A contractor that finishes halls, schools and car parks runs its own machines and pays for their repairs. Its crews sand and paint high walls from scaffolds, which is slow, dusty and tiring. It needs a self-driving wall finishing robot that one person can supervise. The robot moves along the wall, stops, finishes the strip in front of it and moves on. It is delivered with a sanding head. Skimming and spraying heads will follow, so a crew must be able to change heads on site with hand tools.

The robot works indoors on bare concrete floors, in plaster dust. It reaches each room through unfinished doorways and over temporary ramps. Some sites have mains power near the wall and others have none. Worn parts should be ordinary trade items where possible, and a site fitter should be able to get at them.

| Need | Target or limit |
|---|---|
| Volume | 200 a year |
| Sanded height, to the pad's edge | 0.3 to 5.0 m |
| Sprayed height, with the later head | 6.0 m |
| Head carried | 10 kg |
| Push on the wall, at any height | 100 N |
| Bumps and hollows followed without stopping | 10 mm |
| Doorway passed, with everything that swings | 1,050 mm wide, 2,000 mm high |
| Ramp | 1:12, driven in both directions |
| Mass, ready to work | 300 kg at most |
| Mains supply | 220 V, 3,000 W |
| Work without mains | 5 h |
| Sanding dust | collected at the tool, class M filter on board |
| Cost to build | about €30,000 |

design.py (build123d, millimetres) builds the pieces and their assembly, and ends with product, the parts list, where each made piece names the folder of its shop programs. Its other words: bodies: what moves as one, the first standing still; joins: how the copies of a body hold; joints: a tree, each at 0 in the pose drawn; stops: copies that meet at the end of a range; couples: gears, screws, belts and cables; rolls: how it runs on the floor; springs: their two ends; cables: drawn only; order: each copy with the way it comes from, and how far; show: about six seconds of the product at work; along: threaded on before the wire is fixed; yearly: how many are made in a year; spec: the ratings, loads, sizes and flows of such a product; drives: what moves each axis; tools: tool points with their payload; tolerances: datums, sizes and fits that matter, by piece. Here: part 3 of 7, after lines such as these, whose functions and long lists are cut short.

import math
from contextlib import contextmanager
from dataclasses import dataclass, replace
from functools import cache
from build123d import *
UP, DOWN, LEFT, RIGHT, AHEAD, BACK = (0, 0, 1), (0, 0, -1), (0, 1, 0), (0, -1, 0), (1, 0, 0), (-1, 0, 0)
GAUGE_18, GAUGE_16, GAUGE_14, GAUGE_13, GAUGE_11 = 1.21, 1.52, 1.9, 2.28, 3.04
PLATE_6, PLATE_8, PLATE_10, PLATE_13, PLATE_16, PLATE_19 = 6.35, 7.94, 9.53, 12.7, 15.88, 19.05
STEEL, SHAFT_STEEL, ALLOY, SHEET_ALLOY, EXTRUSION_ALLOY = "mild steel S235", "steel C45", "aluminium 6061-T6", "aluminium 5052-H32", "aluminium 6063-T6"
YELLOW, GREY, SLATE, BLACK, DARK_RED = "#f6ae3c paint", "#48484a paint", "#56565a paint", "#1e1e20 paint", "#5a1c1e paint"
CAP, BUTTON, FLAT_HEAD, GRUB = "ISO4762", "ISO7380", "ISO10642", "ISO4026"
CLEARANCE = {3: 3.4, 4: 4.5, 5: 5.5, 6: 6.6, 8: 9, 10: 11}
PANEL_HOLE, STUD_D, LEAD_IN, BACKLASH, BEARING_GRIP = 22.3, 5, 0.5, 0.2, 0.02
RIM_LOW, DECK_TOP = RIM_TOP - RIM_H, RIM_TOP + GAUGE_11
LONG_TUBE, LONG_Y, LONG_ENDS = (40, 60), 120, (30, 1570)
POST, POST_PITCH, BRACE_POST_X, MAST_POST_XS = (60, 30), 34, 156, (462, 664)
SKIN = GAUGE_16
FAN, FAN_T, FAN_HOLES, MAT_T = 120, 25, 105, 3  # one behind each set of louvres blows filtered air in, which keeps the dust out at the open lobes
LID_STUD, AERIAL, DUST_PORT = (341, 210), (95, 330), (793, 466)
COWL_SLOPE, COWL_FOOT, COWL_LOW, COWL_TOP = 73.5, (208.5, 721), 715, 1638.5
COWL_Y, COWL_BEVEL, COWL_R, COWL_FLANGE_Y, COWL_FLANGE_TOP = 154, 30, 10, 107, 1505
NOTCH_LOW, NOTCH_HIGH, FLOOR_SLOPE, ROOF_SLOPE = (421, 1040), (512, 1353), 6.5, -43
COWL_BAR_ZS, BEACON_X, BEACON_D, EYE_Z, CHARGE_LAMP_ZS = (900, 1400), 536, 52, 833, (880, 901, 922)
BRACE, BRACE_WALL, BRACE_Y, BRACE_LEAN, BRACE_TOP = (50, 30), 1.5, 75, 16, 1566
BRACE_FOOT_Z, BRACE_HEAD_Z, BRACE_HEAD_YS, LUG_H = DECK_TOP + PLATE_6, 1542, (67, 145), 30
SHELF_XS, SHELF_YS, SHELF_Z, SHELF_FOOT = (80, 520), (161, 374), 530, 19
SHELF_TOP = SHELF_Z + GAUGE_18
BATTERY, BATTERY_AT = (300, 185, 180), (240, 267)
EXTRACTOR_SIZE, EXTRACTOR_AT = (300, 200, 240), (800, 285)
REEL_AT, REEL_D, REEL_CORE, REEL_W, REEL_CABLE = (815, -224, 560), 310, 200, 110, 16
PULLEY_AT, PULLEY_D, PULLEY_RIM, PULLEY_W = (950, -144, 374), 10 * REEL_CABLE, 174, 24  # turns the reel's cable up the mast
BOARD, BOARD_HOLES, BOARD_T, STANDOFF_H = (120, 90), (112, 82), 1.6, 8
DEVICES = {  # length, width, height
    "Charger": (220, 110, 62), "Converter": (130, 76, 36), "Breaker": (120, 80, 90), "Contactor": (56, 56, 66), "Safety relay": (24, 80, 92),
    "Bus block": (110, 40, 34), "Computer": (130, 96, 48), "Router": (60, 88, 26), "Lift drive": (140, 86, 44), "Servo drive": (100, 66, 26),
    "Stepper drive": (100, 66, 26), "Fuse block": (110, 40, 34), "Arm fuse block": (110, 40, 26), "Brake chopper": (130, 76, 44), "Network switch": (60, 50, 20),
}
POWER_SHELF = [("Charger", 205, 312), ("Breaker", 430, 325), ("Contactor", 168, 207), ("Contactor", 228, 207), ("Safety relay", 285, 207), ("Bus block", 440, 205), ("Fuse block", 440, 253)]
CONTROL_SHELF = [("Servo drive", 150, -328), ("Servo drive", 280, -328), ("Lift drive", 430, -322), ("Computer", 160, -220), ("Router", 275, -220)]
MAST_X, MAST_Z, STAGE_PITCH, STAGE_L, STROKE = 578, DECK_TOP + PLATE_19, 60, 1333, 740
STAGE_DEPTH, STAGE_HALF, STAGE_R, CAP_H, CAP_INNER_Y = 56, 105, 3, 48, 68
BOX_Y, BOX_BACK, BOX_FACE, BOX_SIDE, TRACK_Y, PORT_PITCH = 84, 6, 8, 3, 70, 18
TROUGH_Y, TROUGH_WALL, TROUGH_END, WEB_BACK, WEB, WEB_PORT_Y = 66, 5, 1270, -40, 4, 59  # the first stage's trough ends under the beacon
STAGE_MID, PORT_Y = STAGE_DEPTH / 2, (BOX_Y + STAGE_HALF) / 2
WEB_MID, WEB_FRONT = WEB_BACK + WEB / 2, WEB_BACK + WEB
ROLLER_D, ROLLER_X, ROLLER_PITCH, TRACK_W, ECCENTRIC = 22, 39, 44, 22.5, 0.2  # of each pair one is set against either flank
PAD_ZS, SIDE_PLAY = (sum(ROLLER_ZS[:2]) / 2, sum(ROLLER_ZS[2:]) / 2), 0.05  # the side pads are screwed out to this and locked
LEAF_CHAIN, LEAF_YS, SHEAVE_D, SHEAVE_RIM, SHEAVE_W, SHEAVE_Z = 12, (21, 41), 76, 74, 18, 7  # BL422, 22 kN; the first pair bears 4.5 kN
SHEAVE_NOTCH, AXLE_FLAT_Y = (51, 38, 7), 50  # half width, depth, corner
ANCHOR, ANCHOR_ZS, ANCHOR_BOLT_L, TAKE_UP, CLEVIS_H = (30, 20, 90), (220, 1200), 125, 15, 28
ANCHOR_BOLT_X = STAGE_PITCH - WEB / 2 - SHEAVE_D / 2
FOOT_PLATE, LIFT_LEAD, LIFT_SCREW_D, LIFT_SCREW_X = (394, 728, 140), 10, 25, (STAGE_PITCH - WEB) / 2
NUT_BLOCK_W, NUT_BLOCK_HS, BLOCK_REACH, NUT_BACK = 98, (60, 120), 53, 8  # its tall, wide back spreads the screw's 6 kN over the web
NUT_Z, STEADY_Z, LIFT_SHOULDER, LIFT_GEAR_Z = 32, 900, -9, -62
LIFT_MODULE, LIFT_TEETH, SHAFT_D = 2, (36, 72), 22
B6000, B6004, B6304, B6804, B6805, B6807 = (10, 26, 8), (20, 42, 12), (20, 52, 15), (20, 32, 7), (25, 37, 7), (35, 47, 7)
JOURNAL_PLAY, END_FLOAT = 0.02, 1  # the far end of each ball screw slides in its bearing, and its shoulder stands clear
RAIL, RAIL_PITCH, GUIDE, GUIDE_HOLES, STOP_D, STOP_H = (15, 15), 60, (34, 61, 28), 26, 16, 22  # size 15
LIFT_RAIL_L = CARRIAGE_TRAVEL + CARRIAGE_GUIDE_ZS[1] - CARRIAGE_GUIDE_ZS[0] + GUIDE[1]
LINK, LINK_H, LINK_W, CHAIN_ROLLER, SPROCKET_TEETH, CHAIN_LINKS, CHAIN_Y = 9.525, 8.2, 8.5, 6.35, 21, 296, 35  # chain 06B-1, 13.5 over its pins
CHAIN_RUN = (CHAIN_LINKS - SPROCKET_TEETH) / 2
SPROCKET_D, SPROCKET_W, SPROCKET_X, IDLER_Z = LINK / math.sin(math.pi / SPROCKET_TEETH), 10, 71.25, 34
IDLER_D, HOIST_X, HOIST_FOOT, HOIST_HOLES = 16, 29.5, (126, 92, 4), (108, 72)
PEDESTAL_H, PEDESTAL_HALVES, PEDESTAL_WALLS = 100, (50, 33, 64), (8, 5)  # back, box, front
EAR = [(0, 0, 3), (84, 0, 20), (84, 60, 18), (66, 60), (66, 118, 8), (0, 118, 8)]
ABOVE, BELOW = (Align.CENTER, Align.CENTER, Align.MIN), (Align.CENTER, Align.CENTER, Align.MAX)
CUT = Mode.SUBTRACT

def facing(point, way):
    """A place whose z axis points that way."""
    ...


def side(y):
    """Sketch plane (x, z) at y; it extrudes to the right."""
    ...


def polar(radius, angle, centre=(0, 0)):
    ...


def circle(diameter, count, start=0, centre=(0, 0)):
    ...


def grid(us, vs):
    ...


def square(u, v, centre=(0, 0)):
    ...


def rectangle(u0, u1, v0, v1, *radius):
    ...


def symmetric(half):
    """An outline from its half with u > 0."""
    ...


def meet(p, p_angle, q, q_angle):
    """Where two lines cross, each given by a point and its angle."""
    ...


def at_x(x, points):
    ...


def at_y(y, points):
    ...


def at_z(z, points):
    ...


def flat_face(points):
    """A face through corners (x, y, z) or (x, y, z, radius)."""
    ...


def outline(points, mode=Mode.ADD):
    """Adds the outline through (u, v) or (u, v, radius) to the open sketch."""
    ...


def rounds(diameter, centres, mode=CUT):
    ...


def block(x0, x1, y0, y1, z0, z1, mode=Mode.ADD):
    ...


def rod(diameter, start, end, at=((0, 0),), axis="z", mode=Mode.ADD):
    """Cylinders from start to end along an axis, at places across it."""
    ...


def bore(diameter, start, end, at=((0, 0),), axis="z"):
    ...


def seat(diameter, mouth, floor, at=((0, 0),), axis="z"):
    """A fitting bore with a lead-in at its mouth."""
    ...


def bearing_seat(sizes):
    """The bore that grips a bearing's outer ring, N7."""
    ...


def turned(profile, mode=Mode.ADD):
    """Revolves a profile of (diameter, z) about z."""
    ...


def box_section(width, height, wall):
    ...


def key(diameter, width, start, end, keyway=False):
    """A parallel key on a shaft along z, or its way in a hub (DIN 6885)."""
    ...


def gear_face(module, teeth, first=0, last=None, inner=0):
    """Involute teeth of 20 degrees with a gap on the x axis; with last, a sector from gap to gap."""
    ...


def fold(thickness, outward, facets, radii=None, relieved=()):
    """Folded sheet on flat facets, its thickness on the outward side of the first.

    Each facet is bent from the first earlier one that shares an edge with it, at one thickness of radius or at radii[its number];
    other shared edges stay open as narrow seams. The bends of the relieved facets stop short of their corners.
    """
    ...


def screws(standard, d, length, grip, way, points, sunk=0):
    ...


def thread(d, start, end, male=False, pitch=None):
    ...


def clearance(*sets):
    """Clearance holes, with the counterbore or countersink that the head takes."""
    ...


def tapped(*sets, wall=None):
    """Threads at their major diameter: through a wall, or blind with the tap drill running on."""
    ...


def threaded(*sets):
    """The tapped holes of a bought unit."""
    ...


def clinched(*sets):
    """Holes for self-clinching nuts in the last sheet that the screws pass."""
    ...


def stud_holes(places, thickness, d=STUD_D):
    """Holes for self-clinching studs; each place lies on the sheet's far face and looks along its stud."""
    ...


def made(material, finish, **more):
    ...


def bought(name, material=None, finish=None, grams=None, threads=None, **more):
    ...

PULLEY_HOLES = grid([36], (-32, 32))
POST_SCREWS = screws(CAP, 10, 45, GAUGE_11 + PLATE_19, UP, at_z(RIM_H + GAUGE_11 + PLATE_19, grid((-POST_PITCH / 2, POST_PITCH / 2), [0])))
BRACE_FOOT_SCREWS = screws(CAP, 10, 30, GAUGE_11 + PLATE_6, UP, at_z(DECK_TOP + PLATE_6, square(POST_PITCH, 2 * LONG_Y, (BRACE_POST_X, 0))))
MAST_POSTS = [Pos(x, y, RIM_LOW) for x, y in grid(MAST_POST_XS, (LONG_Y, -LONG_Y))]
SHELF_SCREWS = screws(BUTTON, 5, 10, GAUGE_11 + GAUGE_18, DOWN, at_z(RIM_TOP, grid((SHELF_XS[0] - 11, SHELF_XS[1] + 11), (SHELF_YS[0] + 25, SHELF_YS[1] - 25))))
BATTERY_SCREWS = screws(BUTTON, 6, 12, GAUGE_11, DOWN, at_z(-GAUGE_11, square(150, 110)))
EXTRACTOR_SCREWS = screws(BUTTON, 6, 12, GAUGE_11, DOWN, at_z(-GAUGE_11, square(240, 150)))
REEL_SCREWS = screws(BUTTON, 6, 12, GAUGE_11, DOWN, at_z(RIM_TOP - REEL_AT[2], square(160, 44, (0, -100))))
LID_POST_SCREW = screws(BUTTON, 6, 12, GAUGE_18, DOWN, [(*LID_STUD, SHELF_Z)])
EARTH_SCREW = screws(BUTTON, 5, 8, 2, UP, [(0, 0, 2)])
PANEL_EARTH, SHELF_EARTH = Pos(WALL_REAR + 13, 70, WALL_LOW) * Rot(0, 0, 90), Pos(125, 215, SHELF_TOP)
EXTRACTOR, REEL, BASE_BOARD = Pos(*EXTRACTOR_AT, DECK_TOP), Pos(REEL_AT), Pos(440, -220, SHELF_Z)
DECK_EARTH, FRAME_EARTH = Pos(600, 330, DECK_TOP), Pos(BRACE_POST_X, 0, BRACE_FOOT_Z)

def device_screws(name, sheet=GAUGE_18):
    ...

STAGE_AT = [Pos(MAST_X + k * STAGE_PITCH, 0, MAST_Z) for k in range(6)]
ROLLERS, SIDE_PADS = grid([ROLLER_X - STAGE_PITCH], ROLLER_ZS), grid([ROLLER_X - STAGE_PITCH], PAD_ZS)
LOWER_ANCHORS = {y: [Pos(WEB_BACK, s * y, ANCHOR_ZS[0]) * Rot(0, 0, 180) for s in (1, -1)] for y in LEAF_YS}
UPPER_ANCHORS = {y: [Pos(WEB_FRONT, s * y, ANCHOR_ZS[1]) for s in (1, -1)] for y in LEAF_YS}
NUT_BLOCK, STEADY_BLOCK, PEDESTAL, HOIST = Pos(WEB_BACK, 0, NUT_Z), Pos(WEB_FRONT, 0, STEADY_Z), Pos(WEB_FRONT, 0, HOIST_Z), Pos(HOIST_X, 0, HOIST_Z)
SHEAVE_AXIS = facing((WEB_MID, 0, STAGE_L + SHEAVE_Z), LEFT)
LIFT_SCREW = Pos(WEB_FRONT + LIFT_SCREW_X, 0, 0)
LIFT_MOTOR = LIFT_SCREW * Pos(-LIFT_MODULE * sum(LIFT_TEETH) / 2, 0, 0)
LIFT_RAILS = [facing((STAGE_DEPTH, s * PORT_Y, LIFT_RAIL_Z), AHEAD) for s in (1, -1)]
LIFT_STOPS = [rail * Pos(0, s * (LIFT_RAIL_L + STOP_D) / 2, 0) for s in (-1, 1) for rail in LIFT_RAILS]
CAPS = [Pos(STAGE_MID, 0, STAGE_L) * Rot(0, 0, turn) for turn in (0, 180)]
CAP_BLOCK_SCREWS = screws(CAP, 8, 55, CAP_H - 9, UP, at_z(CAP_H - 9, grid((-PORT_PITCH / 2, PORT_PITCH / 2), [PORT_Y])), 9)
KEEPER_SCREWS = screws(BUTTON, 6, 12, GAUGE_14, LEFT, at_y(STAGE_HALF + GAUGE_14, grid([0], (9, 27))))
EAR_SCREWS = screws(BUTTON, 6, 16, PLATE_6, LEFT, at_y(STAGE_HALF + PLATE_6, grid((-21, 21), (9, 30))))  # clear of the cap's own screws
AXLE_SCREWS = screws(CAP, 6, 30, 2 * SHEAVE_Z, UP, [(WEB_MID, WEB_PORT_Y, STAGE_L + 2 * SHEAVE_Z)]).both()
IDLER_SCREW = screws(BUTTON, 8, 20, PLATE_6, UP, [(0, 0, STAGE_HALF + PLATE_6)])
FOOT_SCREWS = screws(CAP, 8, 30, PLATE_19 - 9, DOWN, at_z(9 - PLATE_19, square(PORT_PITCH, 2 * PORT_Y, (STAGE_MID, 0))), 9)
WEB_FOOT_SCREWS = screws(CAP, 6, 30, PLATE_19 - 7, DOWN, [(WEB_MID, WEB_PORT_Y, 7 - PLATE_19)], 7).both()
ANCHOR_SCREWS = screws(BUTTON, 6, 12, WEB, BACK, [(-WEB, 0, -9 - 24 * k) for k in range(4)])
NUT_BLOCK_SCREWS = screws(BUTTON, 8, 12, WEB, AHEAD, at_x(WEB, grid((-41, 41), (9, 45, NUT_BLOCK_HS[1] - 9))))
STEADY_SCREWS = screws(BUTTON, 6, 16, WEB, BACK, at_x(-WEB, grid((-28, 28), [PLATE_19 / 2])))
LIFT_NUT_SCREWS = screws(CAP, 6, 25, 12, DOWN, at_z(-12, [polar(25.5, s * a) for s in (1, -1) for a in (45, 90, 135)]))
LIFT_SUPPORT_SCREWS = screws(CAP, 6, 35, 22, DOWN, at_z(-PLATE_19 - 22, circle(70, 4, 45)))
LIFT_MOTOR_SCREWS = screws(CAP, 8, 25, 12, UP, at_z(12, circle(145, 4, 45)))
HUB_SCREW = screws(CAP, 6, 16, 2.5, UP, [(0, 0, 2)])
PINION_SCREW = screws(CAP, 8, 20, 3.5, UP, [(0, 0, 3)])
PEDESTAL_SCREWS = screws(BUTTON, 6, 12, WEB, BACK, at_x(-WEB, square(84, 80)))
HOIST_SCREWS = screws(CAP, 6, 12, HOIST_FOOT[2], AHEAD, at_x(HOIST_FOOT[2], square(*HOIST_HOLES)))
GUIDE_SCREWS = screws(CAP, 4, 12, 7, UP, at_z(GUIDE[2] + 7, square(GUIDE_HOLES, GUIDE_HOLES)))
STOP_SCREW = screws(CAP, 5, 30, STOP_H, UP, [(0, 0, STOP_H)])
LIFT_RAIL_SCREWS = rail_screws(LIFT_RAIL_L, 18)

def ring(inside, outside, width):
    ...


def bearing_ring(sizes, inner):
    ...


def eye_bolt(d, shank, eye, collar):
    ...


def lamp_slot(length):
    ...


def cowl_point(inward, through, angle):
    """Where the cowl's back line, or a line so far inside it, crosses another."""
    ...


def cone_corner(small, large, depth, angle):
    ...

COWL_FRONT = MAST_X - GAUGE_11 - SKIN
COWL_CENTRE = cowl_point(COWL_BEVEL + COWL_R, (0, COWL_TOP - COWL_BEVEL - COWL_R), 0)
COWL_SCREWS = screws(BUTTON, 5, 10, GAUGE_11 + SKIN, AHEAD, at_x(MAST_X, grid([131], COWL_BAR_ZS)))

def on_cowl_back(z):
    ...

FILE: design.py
def cowl_edge(inward):
    """Foot, notch floor, notch roof and crown on the back line or a line inside it."""
    crown = polar(COWL_BEVEL + COWL_R - inward, COWL_SLOPE + 90, COWL_CENTRE)
    return cowl_point(inward, (0, COWL_LOW), 0), cowl_point(inward, NOTCH_LOW, FLOOR_SLOPE), cowl_point(inward, NOTCH_HIGH, ROOF_SLOPE), crown


@made(SHEET_ALLOY, YELLOW)
def make_left_cowl_side():
    edge, back, top = cowl_edge(COWL_BEVEL), at_y(COWL_Y - COWL_BEVEL, cowl_edge(0)), COWL_TOP - COWL_BEVEL
    wall = at_y(COWL_Y, [(COWL_FRONT, COWL_LOW), *edge[:2], NOTCH_LOW, NOTCH_HIGH, edge[2], (*cowl_point(COWL_BEVEL, (0, top), 0), COWL_R), (COWL_FRONT, top)])
    bevels = [[*at_y(COWL_Y, edge[k:k + 2]), back[k + 1], back[k]] for k in (0, 2)]
    crown = [(COWL_CENTRE[0], COWL_Y, top), (COWL_FRONT, COWL_Y, top), (COWL_FRONT, COWL_Y - COWL_BEVEL, COWL_TOP), (COWL_CENTRE[0], COWL_Y - COWL_BEVEL, COWL_TOP)]
    with BuildPart() as panel:
        add(fold(SKIN, LEFT, [wall, *bevels, crown, at_x(COWL_FRONT, rectangle(COWL_Y, COWL_FLANGE_Y, COWL_LOW, COWL_FLANGE_TOP))]))
        clinched(COWL_SCREWS)
    return panel.part


@made(SHEET_ALLOY, YELLOW)
def make_right_cowl_side():
    return mirror(make_left_cowl_side(), Plane.XZ)


BRACE_AXIS = Pos(BRACE_POST_X, 0, BRACE_FOOT_Z) * Rot(0, BRACE_LEAN, 0)


def brace_point(forward, through, angle):
    return meet(polar(forward, -BRACE_LEAN, (BRACE_POST_X, BRACE_FOOT_Z)), 90 - BRACE_LEAN, through, angle)


@made(SHEET_ALLOY, YELLOW)
def make_cowl_back():
    back, edge, narrow = cowl_edge(0), cowl_edge(COWL_BEVEL), COWL_Y - COWL_BEVEL
    across = lambda *rows: [*[(p[0], y, p[1]) for p, y in rows], *[(p[0], -y, p[1]) for p, y in reversed(rows)]]
    peak = cowl_point(0, (0, COWL_TOP), 0)
    facets = [
        across((back[0], narrow), (back[1], narrow)),
        across((back[1], narrow), (edge[1], COWL_Y), (NOTCH_LOW, COWL_Y)),
        across((NOTCH_LOW, COWL_Y), (NOTCH_HIGH, COWL_Y)),
        across((NOTCH_HIGH, COWL_Y), (edge[2], COWL_Y), (back[2], narrow)),
        across((back[2], narrow), (peak, narrow)),
        across((peak, narrow), ((COWL_FRONT, COWL_TOP), narrow)),
    ]
    with BuildPart() as panel:
        add(fold(SKIN, BACK, facets, {5: COWL_BEVEL + COWL_R}))
        for through, slope in ((NOTCH_LOW, FLOOR_SLOPE), (NOTCH_HIGH, ROOF_SLOPE)):  # the braces and their lugs pass here
            a, b = (brace_point(forward, through, slope) for forward in (-BRACE[0] / 2 - 3, BRACE[0] / 2 + 25))
            with Locations(*[Pos((a[0] + b[0]) / 2, s * BRACE_Y, (a[1] + b[1]) / 2) * Rot(0, -slope, 0) for s in (1, -1)]):
                Box(math.dist(a, b), BRACE[1] + 4, 2 * SKIN + 0.2, mode=CUT)
        bore(PANEL_HOLE, COWL_TOP, COWL_TOP + SKIN, [(BEACON_X, 0)])
        with BuildSketch(Plane.XY.offset(COWL_TOP)):  # the first chains rise here
            with Locations(*grid([COWL_FRONT], (LEAF_YS[1], -LEAF_YS[1]))):
                SlotCenterToCenter(2 * (COWL_FRONT - MAST_X - WEB_FRONT - ANCHOR_BOLT_X), LEAF_CHAIN + 8)
        extrude(amount=SKIN, mode=CUT)
        with Locations(on_cowl_back(EYE_Z)):
            Hole(6.5, 2)
        with BuildSketch(*[Plane(on_cowl_back(z)) for z in CHARGE_LAMP_ZS]):
            lamp_slot(50)
        extrude(amount=-SKIN, mode=CUT)
    return panel.part


@made(SHEET_ALLOY, YELLOW)
def make_cowl_corner():
    return cone_corner(COWL_R, COWL_R + COWL_BEVEL, COWL_BEVEL, COWL_SLOPE)


COWL_BARS = [Pos(0, 0, z) * Rot(turn, 0, 0) for z in COWL_BAR_ZS for turn in (0, 180)]
BRACE_HEADS = [Pos(0, 0, BRACE_HEAD_Z) * Rot(turn, 0, 0) for turn in (0, 180)]
COWL_BAR_SCREWS = screws(BUTTON, 5, 10, GAUGE_11, BACK, at_x(MAST_X - GAUGE_11, grid([PORT_Y], (-12, 12))))
TIE_BAR_SCREWS = screws(CAP, 5, 12, 6, BACK, at_x(MAST_X - 6, grid([PORT_Y], (-24, 0, 24))), PLATE_13 - 6)
BRACE_HEAD_SCREWS = screws(CAP, 8, 25, PLATE_13, AHEAD, at_x(MAST_X, grid((114, 134), [0])))
LUG_X = MAST_X - PLATE_13 - PLATE_16
LUG_SCREW = screws(CAP, 8, 18, PLATE_16 - 8.5, AHEAD, [(LUG_X + PLATE_16 - 8.5, BRACE_Y + 1, 0)], 8.5)


@made(SHEET_ALLOY, BLACK)
def make_cowl_bar():
    with BuildPart() as bar:
        block(MAST_X - GAUGE_11, MAST_X, BOX_Y, BRACE_HEAD_YS[1], -22, 22)
        clearance(COWL_BAR_SCREWS, COWL_SCREWS.at(COWL_BARS[0].inverse()))
    return bar.part


@made(STEEL, BLACK)
def make_brace():
    length = (BRACE_TOP - BRACE_FOOT_Z) / math.cos(math.radians(BRACE_LEAN))
    with BuildPart() as tube:
        with BuildSketch(Plane.XY.offset(-20)):
            box_section(*BRACE, BRACE_WALL)
        extrude(amount=round(length) + 20)
        split(bisect_by=Plane(Rot(0, -BRACE_LEAN, 0)))
    return tube.part


@made(STEEL, BLACK)
def make_brace_lug():
    zs = (BRACE_HEAD_Z - LUG_H / 2, BRACE_HEAD_Z + LUG_H / 2)
    with BuildPart() as lug:
        with BuildSketch(side(PLATE_16 / 2)):
            outline([*[brace_point(BRACE[0] / 2, (0, z), 0) for z in zs], (LUG_X, zs[1]), (LUG_X, zs[0])])
        extrude(amount=PLATE_16)
        tapped(LUG_SCREW.at(Pos(0, -BRACE_Y - 1, BRACE_HEAD_Z)))
    return lug.part


@made(STEEL, BLACK)
def make_brace_foot():
    with BuildPart() as plate:
        with BuildSketch(Plane.XY.offset(DECK_TOP)):
            outline(rectangle(BRACE_POST_X - 34, BRACE_POST_X + 34, -LONG_Y - 16, LONG_Y + 16, 8))
        extrude(amount=PLATE_6)
        clearance(BRACE_FOOT_SCREWS)
        tapped(EARTH_SCREW.at(FRAME_EARTH), wall=PLATE_6)
    return plate.part


@made(ALLOY, BLACK)
def make_brace_head():
    with BuildPart() as bar:
        block(LUG_X, LUG_X + PLATE_16, *BRACE_HEAD_YS, -20, 20)
        clearance(LUG_SCREW)
        tapped(BRACE_HEAD_SCREWS, wall=PLATE_16)
    return bar.part


@made(ALLOY, BLACK)
def make_tie_bar():
    with BuildPart() as bar:
        block(MAST_X - PLATE_13, MAST_X, *BRACE_HEAD_YS, -33, 33)
        clearance(TIE_BAR_SCREWS, BRACE_HEAD_SCREWS)
    return bar.part


EYE_PLATE = on_cowl_back(EYE_Z) * Pos(0, 0, -SKIN)


@made(STEEL, BLACK)
def make_eye_plate():
    """Welded across both braces, it takes the eye's winching and lashing loads of up to 2.5 kN past the cowl to the frame"""
    depth = -BRACE[0] / 2 - (BRACE_AXIS.inverse() * EYE_PLATE * Pos(0, -PLATE_19 / 2, 0)).position.X
    with BuildPart() as plate:
        with BuildSketch(side(PLATE_19 / 2)):
            outline(rectangle(-BRACE_Y - BRACE[1] / 2, BRACE_Y + BRACE[1] / 2, -math.floor(20 * depth) / 20, 0))
        extrude(amount=PLATE_19)
        bore(12, 0, -2 * depth)  # tapped M12
    return plate.part


@bought("eye bolt M12 x 20, stainless, eye 62", "stainless steel", "stainless steel", 210, [thread(12, (0, 0, 0), (0, 0, -20), True)])
def make_cowl_eye():
    return eye_bolt(12, 20, 62, 20)


# ---- Controls and lamps; those in panels have the usual M22 barrel

BARREL = [thread(22, (0, 0, 0), (0, 0, -14), True, 1.5)]


def barrel(depth):
    turned([(0, 0), (22, 0), (22, -14), (20, -14), (20, -depth), (0, -depth)])


STOP = "mushroom-head emergency stop switch, M22 barrel, twist release, 2 NC, 24 V 3 A"


@bought(STOP, "pa6", "black plastic", 40, BARREL)
def make_stop_button_body():
    with BuildPart() as body:
        barrel(45)
        turned([(0, 0), (30, 0), (30, 11, 1), (0, 11)])
    return body.part


@bought(STOP, "pa6", "red plastic", 14)
def make_stop_button_head():
    with BuildPart() as head:
        turned([(0, 11), (18, 11), (18, 20), (40, 20, 1.5), (40, 36, 9), (0, 36)])
    return head.part


@bought("key selector switch 22 mm, 2 positions, 24 V 3 A", "pa6", "black plastic", 55, BARREL)
def make_key_switch():
    with BuildPart() as switch:
        barrel(45)
        turned([(0, 0), (30, 0), (30, 12), (26, 24), (0, 24)])
        block(-2, 2, -11, 11, 24, 42)
    return switch.part


@bought("mains inlet, locking, 250 V 16 A, 3 poles, IP65", "pa6", "black plastic", 35, BARREL)
def make_mains_inlet():
    with BuildPart() as inlet:
        barrel(34)
        turned([(17, 0), (31, 0), (31, 4), (26, 8), (17, 8)])
    return inlet.part


@bought("puck aerial 5G and Wi-Fi, M22", "ABS", "black plastic", 70, BARREL)
def make_aerial():
    with BuildPart() as puck:
        barrel(18)
        turned([(0, 0), (46, 0), (46, 22, 4), (0, 22)])
    return puck.part


BEACON = "signal beacon with buzzer, LED, 24 V 4 W"
BEACON_H = 1726 - COWL_TOP - SKIN


@bought(BEACON, "ABS", "black plastic", 90, BARREL)
def make_beacon_base():
    with BuildPart() as base:
        barrel(18)
        turned([(0, 0), (BEACON_D, 0), (BEACON_D, 6), (40, 6), (40, BEACON_H - 14), (BEACON_D, BEACON_H - 14), (BEACON_D, BEACON_H, 4), (0, BEACON_H)])
    return base.part


@bought(BEACON, "PC", "white plastic", 30)
def make_beacon_lens():
    with BuildPart() as lens:
        turned([(40, 6), (BEACON_D - 2, 6), (BEACON_D - 2, BEACON_H - 14), (40, BEACON_H - 14)])
    return lens.part


def lamp(length, width):
    with BuildPart() as bar:
        with BuildSketch(Plane.XY.offset(-SKIN)):
            SlotOverall(length, width)
        extrude(amount=SKIN + 1)
        block(-length / 2 - 4, length / 2 + 4, -width / 2 - 4, width / 2 + 4, -SKIN, -SKIN - 6)
    return bar.part


@bought("LED indicator bar 50 x 10, green, 24 V 0.5 W, self-adhesive flange", "PC", "green plastic", 8)
def make_ready_lamp():
    return lamp(50, 10)


@bought("LED indicator bar 50 x 10, white, 24 V 0.5 W, self-adhesive flange", "PC", "white plastic", 8)
def make_charge_lamp():
    return lamp(50, 10)


# ---- Electrics


def shelf(devices):
    (x0, x1), (y0, y1), foot = SHELF_XS, SHELF_YS, DECK_TOP
    walls = [at_x(x, rectangle(y0, y1, foot, SHELF_Z)) for x in (x0, x1)]
    feet = [at_z(foot, rectangle(x, x + s * SHELF_FOOT, y0, y1)) for x, s in ((x0, -1), (x1, 1))]
    lips = [at_y(y, rectangle(x0, x1, SHELF_Z - SHELF_FOOT, SHELF_Z)) for y in (y0, y1)]
    with BuildPart() as sheet:
        add(fold(GAUGE_18, UP, [at_z(SHELF_Z, rectangle(x0, x1, y0, y1)), *walls, *lips, *feet]))
        with BuildSketch(Plane.YZ.offset(x0 - 2)):  # for the battery's air and cable
            outline(rectangle(y0 + 40, y1 - 40, foot + 40, SHELF_Z - 40, 20))
        extrude(amount=x1 - x0 + 4, mode=CUT)
        clinched(SHELF_SCREWS)
        clearance(LID_POST_SCREW, *[device_screws(name).at(Pos(x, y, SHELF_TOP)) for name, x, y in devices])
    return sheet.part


@made(SHEET_ALLOY, "aluminium")
def make_power_shelf():
    with BuildPart() as sheet:
        add(shelf(POWER_SHELF))
        stud_holes([SHELF_EARTH * Pos(0, 0, -GAUGE_18)], GAUGE_18)
    return sheet.part


@made(SHEET_ALLOY, "aluminium")
def make_control_shelf():
    with BuildPart() as sheet:
        add(mirror(shelf([]), Plane.XZ, mode=Mode.PRIVATE))
        clearance(*[device_screws(name).at(Pos(x, y, SHELF_TOP)) for name, x, y in CONTROL_SHELF])
        with Locations(BASE_BOARD):
            bore(4.2, 0, 2, square(*BOARD_HOLES))
    return sheet.part


def device(name, finned=False):
    """A boxed unit on a flat base, with its terminals along the middle of its top."""
    length, width, height = DEVICES[name]
    with BuildPart() as box:
        Box(length, width, height - 8, align=ABOVE)
        chamfer(box.edges().filter_by(Axis.Z), 2)
        block(4 - length / 2, length / 2 - 4, -10, 10, height - 8, height)
        if finned:
            with Locations(*at_z(height - 8, grid([0], [s * y for s in (1, -1) for y in range(15, width // 2 - 1, 7)]))):
                Box(length - 8, 2, 5, align=ABOVE)
        threaded(device_screws(name))
    return box.part


def device_entry(name, words, finish, grams):
    return bought(words, "aluminium" if finish == "aluminium" else "PC", finish, grams, device_screws(name).threads())


@device_entry("Charger", "battery charger and power supply, 220 V in, 54.6 V 2800 W out", "aluminium", 2000)
def make_charger():
    return device("Charger", True)  # the blower in its case is left out


@device_entry("Converter", "DC converter 48 V to 24 V, 360 W, with remote input", "aluminium", 450)
def make_converter():
    return device("Converter", True)


@device_entry("Breaker", "earth leakage breaker 220 V 16 A 30 mA in an IP65 enclosure, with window, cord grips and earth terminal", "white plastic", 420)
def make_breaker():
    return device("Breaker")


@device_entry("Contactor", "DC contactor 48 V 150 A, coil 24 V, with mirror contact and precharge module", "black plastic", 400)
def make_contactor():
    return device("Contactor")


@device_entry("Safety relay", "safety relay, two channels, 24 V, with feedback loop, 3 contacts of 8 A and 2 delayed", "yellow plastic", 190)
def make_safety_relay():
    return device("Safety relay")


@device_entry("Bus block", "fused terminal block 48 V, covered: 2 packs 100 A, charger 63 A, contactors 125 A, converter 10 A", "grey plastic", 180)
def make_bus_block():
    return device("Bus block")


@device_entry("Fuse block", "fuse block 48 V, covered: arm 60 A, lift 50 A, 2 wheels 20 A, chopper 20 A, extractor 15 A", "black plastic", 220)
def make_fuse_block():
    return device("Fuse block")


@device_entry("Arm fuse block", "fuse block 48 V, covered: 30 A, 2 x 20 A, 6 x 10 A, with signal terminals and an Ethernet coupler", "black plastic", 150)
def make_arm_fuse_block():
    return device("Arm fuse block")


@device_entry("Brake chopper", "brake chopper 58 V with resistor, 1 kW peak", "aluminium", 500)
def make_brake_chopper():
    return device("Brake chopper", True)


@device_entry("Network switch", "Ethernet switch, 4 ports, with Wi-Fi access point, 24 V 4 W", "black plastic", 70)
def make_network_switch():
    return device("Network switch")


@device_entry("Computer", "fanless computer with gyroscope, 24 V 35 W, CAN and Ethernet", "aluminium", 800)
def make_computer():
    return device("Computer", True)


@device_entry("Router", "5G router, 24 V 6 W", "black plastic", 200)
def make_router():
    return device("Router")


@device_entry("Lift drive", "servo drive 48 V 50 A, CAN, brake output, safe torque off", "aluminium", 600)
def make_lift_drive():
    return device("Lift drive", True)


@device_entry("Servo drive", "servo drive 48 V 25 A, 50 A peak, CAN, brake output, safe torque off", "aluminium", 230)
def make_servo_drive():
    return device("Servo drive", True)


@device_entry("Stepper drive", "closed-loop stepper drive 48 V 6 A, CAN, brake output, safe torque off", "aluminium", 200)
def make_stepper_drive():
    return device("Stepper drive", True)


@bought("lithium-ion battery pack 48 V 60 Ah, with protection, thermistor and fuse", "aluminium", "#2b4f8f plastic", 13400, BATTERY_SCREWS.threads())
def make_battery():
    with BuildPart() as pack:
        Box(*BATTERY, align=ABOVE)
        fillet(pack.edges().filter_by(Axis.Z), 10)
        block(BATTERY[0] / 2, BATTERY[0] / 2 + 14, -30, 30, 120, 150)  # plug
        threaded(BATTERY_SCREWS)
    return pack.part


@bought("axial fan 120 x 120 x 25 with finger guard, 24 V 4 W", "PBT-GF30", "black plastic", 160)
def make_fan():
    with BuildPart() as fan:
        with BuildSketch():
            RectangleRounded(FAN, FAN, 6)
            rounds(FAN - 4, [(0, 0)])
            rounds(4.3, square(FAN_HOLES, FAN_HOLES))
        extrude(amount=FAN_T)
        rod(42, 0, FAN_T - 2)
        with Locations(*[Pos(0, 0, z) * Rot(0, 0, turn) for z in (0, FAN_T - 1.6) for turn in (45, -45)]):
            Box(FAN, 4, 1.6, align=ABOVE)
        for d in range(28, FAN - 10, 15):
            turned([(d, FAN_T - 1.6), (d + 3, FAN_T - 1.6), (d + 3, FAN_T), (d, FAN_T)])
        with PolarLocations(37, 7):
            with Locations(Pos(0, 0, 14) * Rot(35, 0, 0)):
                Box(37, 22, 1.5)
    return fan.part


@bought("filter mat G4, 120 x 120 x 3, punched for a fan", "PET", "white plastic", 4)
def make_filter_mat():
    with BuildPart() as mat:
        with BuildSketch():
            RectangleRounded(FAN, FAN, 6)
            rounds(4.3, square(FAN_HOLES, FAN_HOLES))
        extrude(amount=MAT_T)
    return mat.part


@bought("dust extractor, class M, brushless, 48 V 400 W, switched over CAN, 32 mm inlet, with a latched bin and filter that draw out on the inlet's side", "PP", "#5a6068 plastic", 3900, EXTRACTOR_SCREWS.threads())
def make_dust_extractor():
    with BuildPart() as tank:
        Box(*EXTRACTOR_SIZE, align=ABOVE)
        fillet(tank.edges().filter_by(Axis.Z), 40)
        turned([(0, EXTRACTOR_SIZE[2]), (150, EXTRACTOR_SIZE[2]), (140, EXTRACTOR_SIZE[2] + 90, 25), (0, EXTRACTOR_SIZE[2] + 90)])
        bore(38.2, EXTRACTOR_SIZE[1] / 2 - 30, EXTRACTOR_SIZE[1] / 2, [(DUST_PORT[0] - EXTRACTOR_AT[0], DUST_PORT[1] - DECK_TOP)], "y")
        threaded(EXTRACTOR_SCREWS)
    return tank.part


CABLE_REEL = "spring cable reel with slip ring and 8 m of cable: 48 V 60 A, Ethernet, CAN and two stop channels"  # 5.3 m are out at full height


@bought(CABLE_REEL, "steel", BLACK, 2300, REEL_SCREWS.threads())
def make_reel_stand():
    floor = DECK_TOP - REEL_AT[2]
    with BuildPart() as stand:
        with BuildSketch(side(-REEL_W / 2 - 8)):
            outline([(-80, floor), (80, floor), (45, 40, 30), (-45, 40, 30)])
        extrude(amount=8)
        block(-92, 92, -REEL_W / 2 - 8, -132, floor, floor + 12)
        rod(70, -REEL_W / 2 - 16, -130, axis="y")  # slip ring
        rod(30, -REEL_W / 2 - 8, REEL_W / 2, axis="y")
        threaded(REEL_SCREWS)
    return stand.part


@bought(CABLE_REEL, "PA6", "black plastic", 4600)
def make_reel_drum():
    half = [(30.2, REEL_W / 2), (120, REEL_W / 2), (130, REEL_W / 2 - 4), (REEL_D - 20, REEL_W / 2 - 4), (REEL_D - 10, REEL_W / 2), (REEL_D, REEL_W / 2), (REEL_D, REEL_W / 2 - 9), (REEL_CORE, REEL_W / 2 - 9)]
    with BuildPart() as drum:
        turned([*half, *[(d, -z) for d, z in reversed(half)]])
    return drum.part


GUIDE_PULLEY = f"cable guide pulley {PULLEY_RIM}, groove {REEL_CABLE}, on sealed ball bearings, with foot and cable keeper"


@bought(GUIDE_PULLEY, "steel", "zinc steel", 380)
def make_pulley_stand():
    floor, face = DECK_TOP - PULLEY_AT[2], PULLEY_W / 2 + 2
    with BuildPart() as stand:
        with BuildSketch(Plane.YZ.offset(face)):
            outline(symmetric([(42, floor), (14, 20, 14)]))
        extrude(amount=6)
        block(face, 46, -42, 42, floor, floor + 3)
        rod(20, -PULLEY_W / 2, face, axis="x")
        bore(CLEARANCE[STUD_D], floor, floor + 3, PULLEY_HOLES)  # the keeper is left out
    return stand.part


@bought(GUIDE_PULLEY, "PA6", "black plastic", 420)
def make_guide_pulley():
    half = [(20.1, PULLEY_W / 2), (60, PULLEY_W / 2), (66, 4), (128, 4), (140, PULLEY_W / 2), (PULLEY_RIM, PULLEY_W / 2), (PULLEY_RIM, REEL_CABLE / 2 + 1), (PULLEY_D - REEL_CABLE - 1, REEL_CABLE / 2 + 1, REEL_CABLE / 2)]
    with BuildPart() as wheel:
        turned([*half, *[(p[0], -p[1], *p[2:]) for p in reversed(half)]])
    return wheel.part


@bought("STANDOFF M3x8")
def make_board_standoff():
    return ring(3, 4.2, STANDOFF_H)


@bought("earth ring lug M5 with serrated lock washer", "copper", "nickel", 2)
def make_earth_lug():
    with BuildPart() as lug:
        add(ring(5.3, 10, EARTH_SCREW.grip))
        block(-8, -4, -2, 2, 0, 1)
        rod(4, -7, -16, [(0, 2)], "x")
    return lug.part


def bare_board():
    with BuildPart() as board:
        with BuildSketch():
            RectangleRounded(*BOARD, 3)
            rounds(3.2, square(*BOARD_HOLES))
        extrude(amount=BOARD_T)
    return board.part


@made("FR4", "green")
def make_base_board():
    return bare_board()


@made("FR4", "green")
def make_arm_board():
    return bare_board()


# ---- Mast


@cache
def stage_section():
    track, inner = (ROLLER_X - TRACK_W / 2, ROLLER_X + TRACK_W / 2), TROUGH_Y - TROUGH_WALL
    ports = grid((STAGE_MID - PORT_PITCH / 2, STAGE_MID + PORT_PITCH / 2), [PORT_Y])
    with BuildSketch() as section:
        outline([(0, BOX_Y), (STAGE_DEPTH, BOX_Y), (STAGE_DEPTH, STAGE_HALF, STAGE_R), (0, STAGE_HALF, STAGE_R)])
        outline(rectangle(BOX_BACK, STAGE_DEPTH - BOX_FACE, BOX_Y + BOX_SIDE, STAGE_HALF - BOX_SIDE, 1), CUT)
        with Locations(*ports):  # screw ports on ribs
            Rectangle(BOX_SIDE, STAGE_HALF - BOX_Y)
            Circle(5.8)
            Circle(3.4, mode=CUT)
        outline([(WEB_BACK, 0), (WEB_FRONT, 0), (WEB_FRONT, inner), (TROUGH_WALL, inner, 4), (TROUGH_WALL, BOX_Y), (0, BOX_Y), (0, TROUGH_Y, 1), (WEB_BACK, TROUGH_Y, 1)])
        with Locations((WEB_MID, WEB_PORT_Y)):
            Circle(5.5)
            Circle(2.5, mode=CUT)
        outline(rectangle(track[0] - TROUGH_WALL, track[0], TRACK_Y, BOX_Y))
        outline(rectangle(track[1], STAGE_DEPTH, TRACK_Y + 1, BOX_Y))
        mirror(about=Plane.XZ)
    return section.sketch


def stage_profile(*through_web):
    extrude(stage_section(), amount=STAGE_L, dir=UP)
    tap_ports(CAP_BLOCK_SCREWS.at(*CAPS))
    clearance(*through_web)


def tap_ports(*sets):
    for s in sets:
        with Locations(*s.places(s.grip)):
            Cylinder(s.d / 2, s.length - s.grip + 3, align=BELOW, mode=CUT)


def guide_holes():
    bore(CLEARANCE[8], -TROUGH_Y, TROUGH_Y, ROLLERS, "y")
    bore(8, -TROUGH_Y, TROUGH_Y, SIDE_PADS, "y")  # tapped M8


def sheave_notch():
    half, depth, corner = SHEAVE_NOTCH
    return flat_face(at_x(WEB_BACK, rectangle(-half, half, STAGE_L - depth, STAGE_L + 2 * corner + 1, corner)))


def sheave_seat():
    extrude(sheave_notch(), amount=WEB, dir=AHEAD, mode=CUT)
    tap_ports(AXLE_SCREWS)


def anchor_screws(anchors, *ys):
    return ANCHOR_SCREWS.at(*[place for y in ys for place in anchors[y]])


@made(EXTRUSION_ALLOY, SLATE)
def make_base_stage():
    with BuildPart() as profile:
        stage_profile(anchor_screws(UPPER_ANCHORS, LEAF_YS[1]), STEADY_SCREWS.at(STEADY_BLOCK))
        block(2 * WEB_BACK, 0, -TRACK_Y, TRACK_Y, TROUGH_END, STAGE_L, CUT)
        tap_ports(FOOT_SCREWS, WEB_FOOT_SCREWS)
        tapped(*[s.at(STAGE_AT[0].inverse()) for s in (COWL_BAR_SCREWS.at(*COWL_BARS), TIE_BAR_SCREWS.at(*BRACE_HEADS))], wall=BOX_BACK)
    return profile.part


@made(EXTRUSION_ALLOY, SLATE)
def make_driven_stage():
    with BuildPart() as profile:
        stage_profile(anchor_screws(UPPER_ANCHORS, LEAF_YS[0]), NUT_BLOCK_SCREWS.at(NUT_BLOCK))
        guide_holes()
        sheave_seat()
    return profile.part


@made(EXTRUSION_ALLOY, SLATE)
def make_middle_stage():
    with BuildPart() as profile:
        stage_profile(anchor_screws(UPPER_ANCHORS, *LEAF_YS), anchor_screws(LOWER_ANCHORS, *LEAF_YS))
        guide_holes()
        sheave_seat()
    return profile.part


@made(EXTRUSION_ALLOY, SLATE)
def make_last_stage():
    with BuildPart() as profile:
        stage_profile(anchor_screws(LOWER_ANCHORS, LEAF_YS[0]), PEDESTAL_SCREWS.at(PEDESTAL))
        guide_holes()
        tapped(LIFT_RAIL_SCREWS.at(*LIFT_RAILS), STOP_SCREW.at(*LIFT_STOPS), wall=BOX_FACE)
    return profile.part


@made(ALLOY, SLATE)
def make_cap_block():
    with BuildPart() as cap:
        block(-STAGE_MID - 1, STAGE_MID + 1, CAP_INNER_Y, STAGE_HALF, 0, CAP_H)
        clearance(CAP_BLOCK_SCREWS)
        tapped(KEEPER_SCREWS, EAR_SCREWS)
    return cap.part


@made(SHEET_ALLOY, SLATE)
def make_keeper():
    with BuildPart() as plate:
        with BuildSketch(side(STAGE_HALF + GAUGE_14)):
            outline(rectangle(-STAGE_MID - 1, STAGE_MID + 1, 0, CAP_H, 3))
        extrude(amount=GAUGE_14)
        clearance(KEEPER_SCREWS)
    return plate.part


def pin(diameter, start, end):
    """A shaft with a lead-in at each end."""
    turned([(0, start), (diameter - 1, start), (diameter, start + LEAD_IN), (diameter, end - LEAD_IN), (diameter - 1, end), (0, end)])


def sheave_axle(y):
    """Its flats lie on the trough's walls; a bearing is pressed against each side of its collar."""
    d, _, width = B6304
    half = [(d + 5, y - width / 2), (d, y - width / 2), (d, y + width / 2), (d - 0.4, y + width / 2 + LEAD_IN), (d - 0.4, TROUGH_Y - LEAD_IN), (d - 1.4, TROUGH_Y), (0, TROUGH_Y)]
    with BuildPart() as axle:
        turned([*half, *[(d, -z) for d, z in reversed(half)]])
        for flat, end in grid((1, -1), (1, -1)):
            block(-d, d, flat * SHEAVE_Z, flat * d, end * AXLE_FLAT_Y, end * TROUGH_Y, CUT)
        clearance(AXLE_SCREWS.at(SHEAVE_AXIS.inverse()))
    return axle.part


@made(SHAFT_STEEL, "bright steel")
def make_sheave_axle():
    return sheave_axle(LEAF_YS[1])


@made(SHAFT_STEEL, "bright steel")
def make_narrow_sheave_axle():
    return sheave_axle(LEAF_YS[0])


SHEAVE_ROOT, SHEAVE_GROOVE = SHEAVE_D - LEAF_CHAIN, LEAF_CHAIN + 1  # five pitches of the chain

@made(SHAFT_STEEL, "zinc steel")
def make_sheave():
    half = [(B6304[1] - 6, SHEAVE_W / 2), (SHEAVE_RIM, SHEAVE_W / 2), (SHEAVE_RIM, SHEAVE_GROOVE / 2), (SHEAVE_ROOT, SHEAVE_GROOVE / 2)]
    with BuildPart() as sheave:
        turned([*half, *[(d, -z) for d, z in reversed(half)]])
        seat(bearing_seat(B6304), SHEAVE_W / 2, -B6304[2] / 2)
    return sheave.part


SHEAVE_BEARING = "deep groove ball bearing 6304-2RS, 20 x 52 x 15, 7.8 kN static"


@bought(SHEAVE_BEARING, "bearing steel", "bright steel", 100)
def make_sheave_outer_ring():
    return bearing_ring(B6304, False)


@bought(SHEAVE_BEARING, "bearing steel", "bright steel", 45)
def make_sheave_inner_ring():
    return bearing_ring(B6304, True)


GUIDE_STUD_END = -TROUGH_WALL - 10.5


@bought("sealed track roller 22 x 12 on an eccentric M8 stud, 0.5 of throw, with hexagon socket", "bearing steel", "bright steel", 42, [thread(8, (0, 0, -TROUGH_WALL), (0, 0, GUIDE_STUD_END), True)])
def make_track_roller():
    low = TRACK_Y - TROUGH_Y + 0.5
    with BuildPart() as roller:  # stud and roller as one piece
        turned([(0, GUIDE_STUD_END), (8, GUIDE_STUD_END), (8, 1 - TROUGH_WALL), (CLEARANCE[8] - 0.05, 1 - TROUGH_WALL), (CLEARANCE[8] - 0.05, 0), (16, 0), (16, low), (0, low)])
        rod(ROLLER_D, low, low + 12, [(ECCENTRIC, 0)])
    return roller.part


@bought("thrust screw M8 with hexagon socket and an acetal pad of 16", "steel", "blackened steel", 14, [thread(8, (0, 0, 4), (0, 0, GUIDE_STUD_END), True)])
def make_side_pad():
    face = BOX_Y - SIDE_PLAY - TROUGH_Y
    with BuildPart() as pad:
        turned([(0, GUIDE_STUD_END), (8, GUIDE_STUD_END), (8, face - 8), (16, face - 8), (16, face - 1), (14, face), (0, face)])
    return pad.part


@made(ALLOY, "aluminium")
def make_anchor_bracket():
    reach, width, height = ANCHOR
    with BuildPart() as bracket:
        block(0, reach, -width / 2, width / 2, -height, 0)
        bore(10.5, 0, -height, [(ANCHOR_BOLT_X, 0)])
        tapped(ANCHOR_SCREWS)
    return bracket.part


@bought(f"leaf chain anchor bolt M10 x {ANCHOR_BOLT_L}, 10.9, clevis for BL422", "alloy steel", "zinc steel", 105, [thread(10, (0, 0, 0), (0, 0, -ANCHOR_BOLT_L), True)])
def make_anchor_bolt():
    with BuildPart() as bolt:  # its two nuts level the stages and share the load between the chains of a pair
        rod(10, -ANCHOR_BOLT_L, 0)
        block(-7, 7, -9, 9, 0, CLEVIS_H)
    return bolt.part


@made(ALLOY, SLATE)
def make_foot_plate():
    with BuildPart() as plate:
        with BuildSketch():
            outline(rectangle(FOOT_PLATE[0] - MAST_X, FOOT_PLATE[1] - MAST_X, -FOOT_PLATE[2], FOOT_PLATE[2], 10))
        extrude(amount=-PLATE_19)
        seat(57, -PLATE_19, 0, [(LIFT_SCREW.position.X, 0)])
        seat(90, 0, -PLATE_19, [(LIFT_MOTOR.position.X, 0)])
        clearance(FOOT_SCREWS, WEB_FOOT_SCREWS, POST_SCREWS.at(*MAST_POSTS).at(STAGE_AT[0].inverse()))
        tapped(LIFT_SUPPORT_SCREWS.at(LIFT_SCREW), LIFT_MOTOR_SCREWS.at(LIFT_MOTOR), wall=PLATE_19)
    return plate.part


@cache
def nut_block_section():
    low, high = NUT_BLOCK_HS
    with BuildSketch() as section:
        outline([(0, 0), (0, high), (-NUT_BACK, high), (-NUT_BACK, low), (-BLOCK_REACH, low), (-BLOCK_REACH, 0)])
    return section.sketch


@made(ALLOY, "aluminium")
def make_lift_nut_block():
    with BuildPart() as housing:
        extrude(side(NUT_BLOCK_W / 2) * nut_block_section(), amount=NUT_BLOCK_W, dir=RIGHT)
        seat(40, 0, NUT_BLOCK_HS[0], [(-LIFT_SCREW_X, 0)])
        tapped(NUT_BLOCK_SCREWS, LIFT_NUT_SCREWS.at(Pos(-LIFT_SCREW_X, 0, 0)))
    return housing.part


@made(ALLOY, "aluminium")
def make_steady_block():
    with BuildPart() as housing:
        block(0, BLOCK_REACH - 1, -36, 36, 0, PLATE_19)
        seat(bearing_seat(B6004), 0, B6004[2], [(LIFT_SCREW_X, 0)])
        bore(36, 0, PLATE_19, [(LIFT_SCREW_X, 0)])
        tapped(STEADY_SCREWS)
    return housing.part


@bought("BEARING 6004")
def make_steady_outer_ring():
    return bearing_ring(B6004, False)


@bought("BEARING 6004")
def make_steady_inner_ring():
    return bearing_ring(B6004, True)


def ball_nut(screw_d, body, length, flange, flats, thickness, screw_set):
    """A flanged ball nut to DIN 69051: its flange lies below z = 0."""
    with BuildPart() as nut:
        with BuildSketch():
            Circle(flange / 2)
            Rectangle(flats, flange, mode=Mode.INTERSECT)
        extrude(amount=-thickness)
        rod(body - 0.03, 0, length - thickness)
        bore(screw_d + 0.1, -thickness, length)
        clearance(screw_set)
    return nut.part


LIFT_BALL_SCREW = "ball screw 25 x 10, with flanged nut, 19 kN"
LIFT_LOCK, LIFT_END = (LIFT_GEAR_Z + 11, LIFT_GEAR_Z), LIFT_GEAR_Z - PLATE_19
GEAR_SEAT = facing((0, 0, LIFT_END), DOWN)


@bought(LIFT_BALL_SCREW, "alloy steel", "bright steel", 3450, [thread(20, *at_z(LIFT_LOCK[1], [(0, 0)]), *at_z(LIFT_LOCK[0], [(0, 0)]), True, 1), *HUB_SCREW.at(GEAR_SEAT).threads()])
def make_lift_screw():
    with BuildPart() as spindle:
        rod(LIFT_SCREW_D, LIFT_SHOULDER, STEADY_Z - END_FLOAT)
        rod(B6004[0] - JOURNAL_PLAY, STEADY_Z - END_FLOAT, STEADY_Z + B6004[2] + 2)
        rod(B6004[0], LIFT_GEAR_Z, LIFT_SHOULDER)
        rod(15, LIFT_END + 0.5, LIFT_GEAR_Z)
        key(15, 5, LIFT_END + 2, LIFT_GEAR_Z - 1)
        threaded(HUB_SCREW.at(GEAR_SEAT))
    return spindle.part


@bought(LIFT_BALL_SCREW, "alloy steel", "bright steel", 620)
def make_lift_nut():
    return ball_nut(LIFT_SCREW_D, 40, 85, 62, 48, 12, LIFT_NUT_SCREWS)


LIFT_SUPPORT = "fixed support unit FK20, two angular contact bearings, with seals and lock nut"


@bought(LIFT_SUPPORT, "steel", "blackened steel", 800)
def make_lift_support():
    with BuildPart() as case:
        with BuildSketch(Plane.XY.offset(-PLATE_19)):
            RectangleRounded(68, 68, 9)
        extrude(amount=-LIFT_SUPPORT_SCREWS.grip)
        rod(56.97, -PLATE_19, LIFT_SHOULDER)
        rod(52, -PLATE_19, LIFT_LOCK[0])
        bore(32.1, LIFT_LOCK[0], LIFT_SHOULDER)
        bore(44.1, -40.1, -15.9)
        clearance(LIFT_SUPPORT_SCREWS)
    return case.part


@bought(LIFT_SUPPORT, "bearing steel", "bright steel", 300, [thread(20, *at_z(LIFT_LOCK[1], [(0, 0)]), *at_z(LIFT_LOCK[0], [(0, 0)]), pitch=1)])
def make_lift_support_ring():
    with BuildPart() as sleeve:
        rod(32, LIFT_GEAR_Z, LIFT_SHOULDER)
        rod(44, -40, -16)
        bore(B6004[0], LIFT_GEAR_Z, LIFT_SHOULDER)
    return sleeve.part


def spur_gear(module, teeth, width, shaft, key_width, lightened=False):
    with BuildPart() as gear:
        extrude(gear_face(module, teeth), amount=width, dir=UP)
        bore(shaft, 0, width)
        key(shaft, key_width, 0, width, keyway=True)
        if lightened:
            bore(36, 0, width, circle(90, 5, 36))
    return gear.part


@made(SHAFT_STEEL, "blackened steel")
def make_lift_gear():
    return spur_gear(LIFT_MODULE, LIFT_TEETH[1], PLATE_19, 15, 5, lightened=True)


@made(SHAFT_STEEL, "blackened steel")
def make_lift_pinion():
    return spur_gear(LIFT_MODULE, LIFT_TEETH[0], PLATE_19, SHAFT_D, 6)


LIFT_DRIVE = "servo gear motor 48 V 1500 W, planetary 4:1, with brake and absolute encoder"


@bought(LIFT_DRIVE, "aluminium", BLACK, 7900)
def make_lift_motor():
    with BuildPart() as case:
        with BuildSketch():
            RectangleRounded(120, 120, 8)
        extrude(amount=LIFT_MOTOR_SCREWS.grip)
        rod(89.97, LIFT_GEAR_Z + 3, 0)
        rod(96, 0, 60)
        with BuildSketch(Plane.XY.offset(60)):
            RectangleRounded(100, 100, 15)
        extrude(amount=190)
        rod(94, 250, 285)
        block(-12, 12, -58, -49, 170, 235)  # plugs
        bore(30.1, LIFT_GEAR_Z, -30)
        clearance(LIFT_MOTOR_SCREWS)
    return case.part


@bought(LIFT_DRIVE, "alloy steel", "bright steel", 230, PINION_SCREW.at(GEAR_SEAT).threads())
def make_lift_motor_shaft():
    with BuildPart() as shaft:
        rod(30, LIFT_GEAR_Z, -30.1)
        rod(SHAFT_D, LIFT_END + 0.5, LIFT_GEAR_Z)
        key(SHAFT_D, 6, LIFT_END + 2, LIFT_GEAR_Z - 1)
        threaded(PINION_SCREW.at(GEAR_SEAT))
    return shaft.part


# ---- Secondary lift


def rail_section(height, play=0):
    half, waist = RAIL[0] / 2 + play, 0.6 * height
    return symmetric([(half, 0), (half, waist - 2.5 + play), (half - 1.5, waist - 1 + play), (half - 1.5, waist + 1 - play), (half, waist + 2.5 - play), (half, height + play)])


def guide_rail(length, height, screw_set):
    with BuildPart() as rail:
        with BuildSketch(side(0)):
            outline(rail_section(height))
        extrude(amount=length / 2, both=True)
        clearance(screw_set)
    return rail.part


def guide_block(sizes, rail_height, screw_set):
    width, length, top = sizes
    with BuildPart() as runner:
        block(-width / 2, width / 2, 9 - length / 2, length / 2 - 9, 4, top)
        block(0.5 - width / 2, width / 2 - 0.5, -length / 2, length / 2, 4, top - 1)  # end caps and wipers
        with BuildSketch(side(0)):
            outline(rail_section(rail_height, 0.04))
        extrude(amount=length, both=True, mode=CUT)
        threaded(screw_set)
    return runner.part


@bought(f"profile rail, size 15, {LIFT_RAIL_L} long", "bearing steel", "blackened steel", 1460)
def make_lift_rail():
    return guide_rail(LIFT_RAIL_L, RAIL[1], LIFT_RAIL_SCREWS)


@bought("ball runner block, size 15, high, sealed", "bearing steel", "grey steel", 180, GUIDE_SCREWS.threads())
def make_runner_block():
    return guide_block(GUIDE, RAIL[1], GUIDE_SCREWS)


@bought("stop sleeve 5.3 x 16 x 22", "acetal (POM)", "black plastic", 6)
def make_stop_sleeve():
    return ring(5.3, STOP_D, STOP_H)


@made(ALLOY, SLATE)
def make_ear():
    with BuildPart() as plate:
        with BuildSketch(side(PLATE_6 / 2)):
            outline(EAR)
            rounds(CLEARANCE[IDLER_SCREW.d], [(SPROCKET_X, IDLER_Z)])
            with Locations((11, 86), (57, 86)):
                SlotOverall(48, 7, 90, mode=CUT)
        extrude(amount=PLATE_6)
        clearance(EAR_SCREWS.at(Pos(STAGE_MID, -STAGE_HALF - PLATE_6 / 2, 0)))
    return plate.part


IDLER_ENDS = [facing((0, 0, 0), way) for way in (UP, DOWN)]


@made(SHAFT_STEEL, "bright steel")
def make_idler_axle():
    with BuildPart() as axle:
        pin(IDLER_D - 0.03, -STAGE_HALF, STAGE_HALF)
        tapped(IDLER_SCREW.at(*IDLER_ENDS))
    return axle.part


IDLER_SLEEVE_D, IDLER_SLEEVE_WALL, IDLER_SLEEVE_L, IDLER_SPACER_L = 20, 1.8, STAGE_HALF - CHAIN_Y - SPROCKET_W / 2 - 0.2, 2 * CHAIN_Y - SPROCKET_W - 0.2


@made(ALLOY, SLATE)
def make_idler_sleeve():
    return ring(IDLER_SLEEVE_D - 2 * IDLER_SLEEVE_WALL, IDLER_SLEEVE_D, IDLER_SLEEVE_L)


@made(ALLOY, SLATE)
def make_idler_spacer():
    return ring(IDLER_SLEEVE_D - 2 * IDLER_SLEEVE_WALL, IDLER_SLEEVE_D, IDLER_SPACER_L)


def sprocket(shaft, key_width=0):
    with BuildPart() as wheel:
        with BuildSketch():
            Circle(SPROCKET_D / 2 + 2)
            rounds(CHAIN_ROLLER + 0.4, circle(SPROCKET_D, SPROCKET_TEETH))
        extrude(amount=2.65, both=True)
        Cylinder((SPROCKET_D - LINK_H) / 2, SPROCKET_W)
        bore(shaft, -SPROCKET_W, SPROCKET_W)
        if key_width:
            key(shaft, key_width, -SPROCKET_W, SPROCKET_W, keyway=True)
    return wheel.part


@bought("sprocket 06B-1, 21 teeth, bore 14, keyway 5", "steel", "zinc steel", 190)
def make_drive_sprocket():
    return sprocket(14, 5)


@bought("idler sprocket 06B-1, 21 teeth, on a sealed ball bearing, bore 16", "steel", "zinc steel", 180)
def make_idler_sprocket():
    return sprocket(IDLER_D + 0.02)  # one piece with its bearing


@bought(f"roller chain 06B-1, {CHAIN_LINKS} pitches", "steel", "grey steel", 1100)
def make_carriage_chain():
    span, gap = CHAIN_RUN * LINK, 5.72
    with BuildPart() as chain:  # the link plates as two bands, and each pin, bush and roller as one
        with BuildSketch(Plane.XY.offset(gap / 2), Plane.XY.offset(-LINK_W / 2)):
            SlotCenterToCenter(span, SPROCKET_D + LINK_H, 90)
            SlotCenterToCenter(span, SPROCKET_D - LINK_H, 90, mode=CUT)
        extrude(amount=(LINK_W - gap) / 2)
        with Locations(*grid((SPROCKET_D / 2, -SPROCKET_D / 2), [k * LINK - span / 2 for k in range(3, int(CHAIN_RUN) - 2)])):
            Cylinder(CHAIN_ROLLER / 2, gap)
    return chain.part


@cache
def pedestal_section():
    (back, box, front), (flange, wall), reach = PEDESTAL_HALVES, PEDESTAL_WALLS, HOIST_X - WEB_FRONT
    with BuildSketch() as section:
        outline(rectangle(0, flange, -back, back, 1))
        outline(rectangle(0, reach, -box, box))
        outline(rectangle(reach - flange, reach, -front, front, 1))
        outline(rectangle(flange, reach - flange, wall - box, box - wall, 2), CUT)
    return section.sketch


@made(ALLOY, "aluminium")
def make_hoist_pedestal():
    with BuildPart() as profile:
        extrude(pedestal_section(), amount=PEDESTAL_H / 2, both=True)
        tapped(PEDESTAL_SCREWS, HOIST_SCREWS.at(PEDESTAL.inverse() * HOIST), wall=PEDESTAL_WALLS[0])
    return profile.part


HOIST_DRIVE = "servo gear motor 48 V 400 W, worm 50:1, two shaft ends, slotted foot, with brake and absolute encoder"
HOIST_AXIS = facing((SPROCKET_X - HOIST_X, 0, 0), LEFT)
SPROCKET_SEATS = [end * Pos(0, 0, CHAIN_Y + SPROCKET_W / 2) for end in IDLER_ENDS]


@bought(HOIST_DRIVE, "aluminium", BLACK, 2600)
def make_hoist_motor():
    with BuildPart() as case:
        with BuildSketch(side(26)):
            outline([(0, -38), (76, -38, 25), (76, 38, 20), (0, 38)])
        extrude(amount=52)
        rod(52, 38, 215, [(27.5, 0)])
        bore(20.1, -26, 26, [(SPROCKET_X - HOIST_X, 0)], "y")
        bore(30.1, -10.1, 10.1, [(SPROCKET_X - HOIST_X, 0)], "y")
        with BuildSketch(Plane.YZ):
            RectangleRounded(*HOIST_FOOT[:2], 5)
            with Locations(*square(*HOIST_HOLES)):
                SlotCenterToCenter(6, CLEARANCE[6], 90, mode=CUT)  # sets the chains' tension
        extrude(amount=HOIST_FOOT[2])
    return case.part


@bought(HOIST_DRIVE, "alloy steel", "bright steel", 230, HUB_SCREW.at(*SPROCKET_SEATS).threads())
def make_hoist_shaft():
    shoulder, end = CHAIN_Y - SPROCKET_W / 2, CHAIN_Y + SPROCKET_W / 2 - 0.5
    with BuildPart() as shaft:
        rod(30, -10, 10)
        rod(20, -shoulder, shoulder)
        rod(14, -end, end)
        for s in (1, -1):
            key(14, 5, s * shoulder, s * (end - 0.5))
        threaded(HUB_SCREW.at(*SPROCKET_SEATS))
    return shaft.part
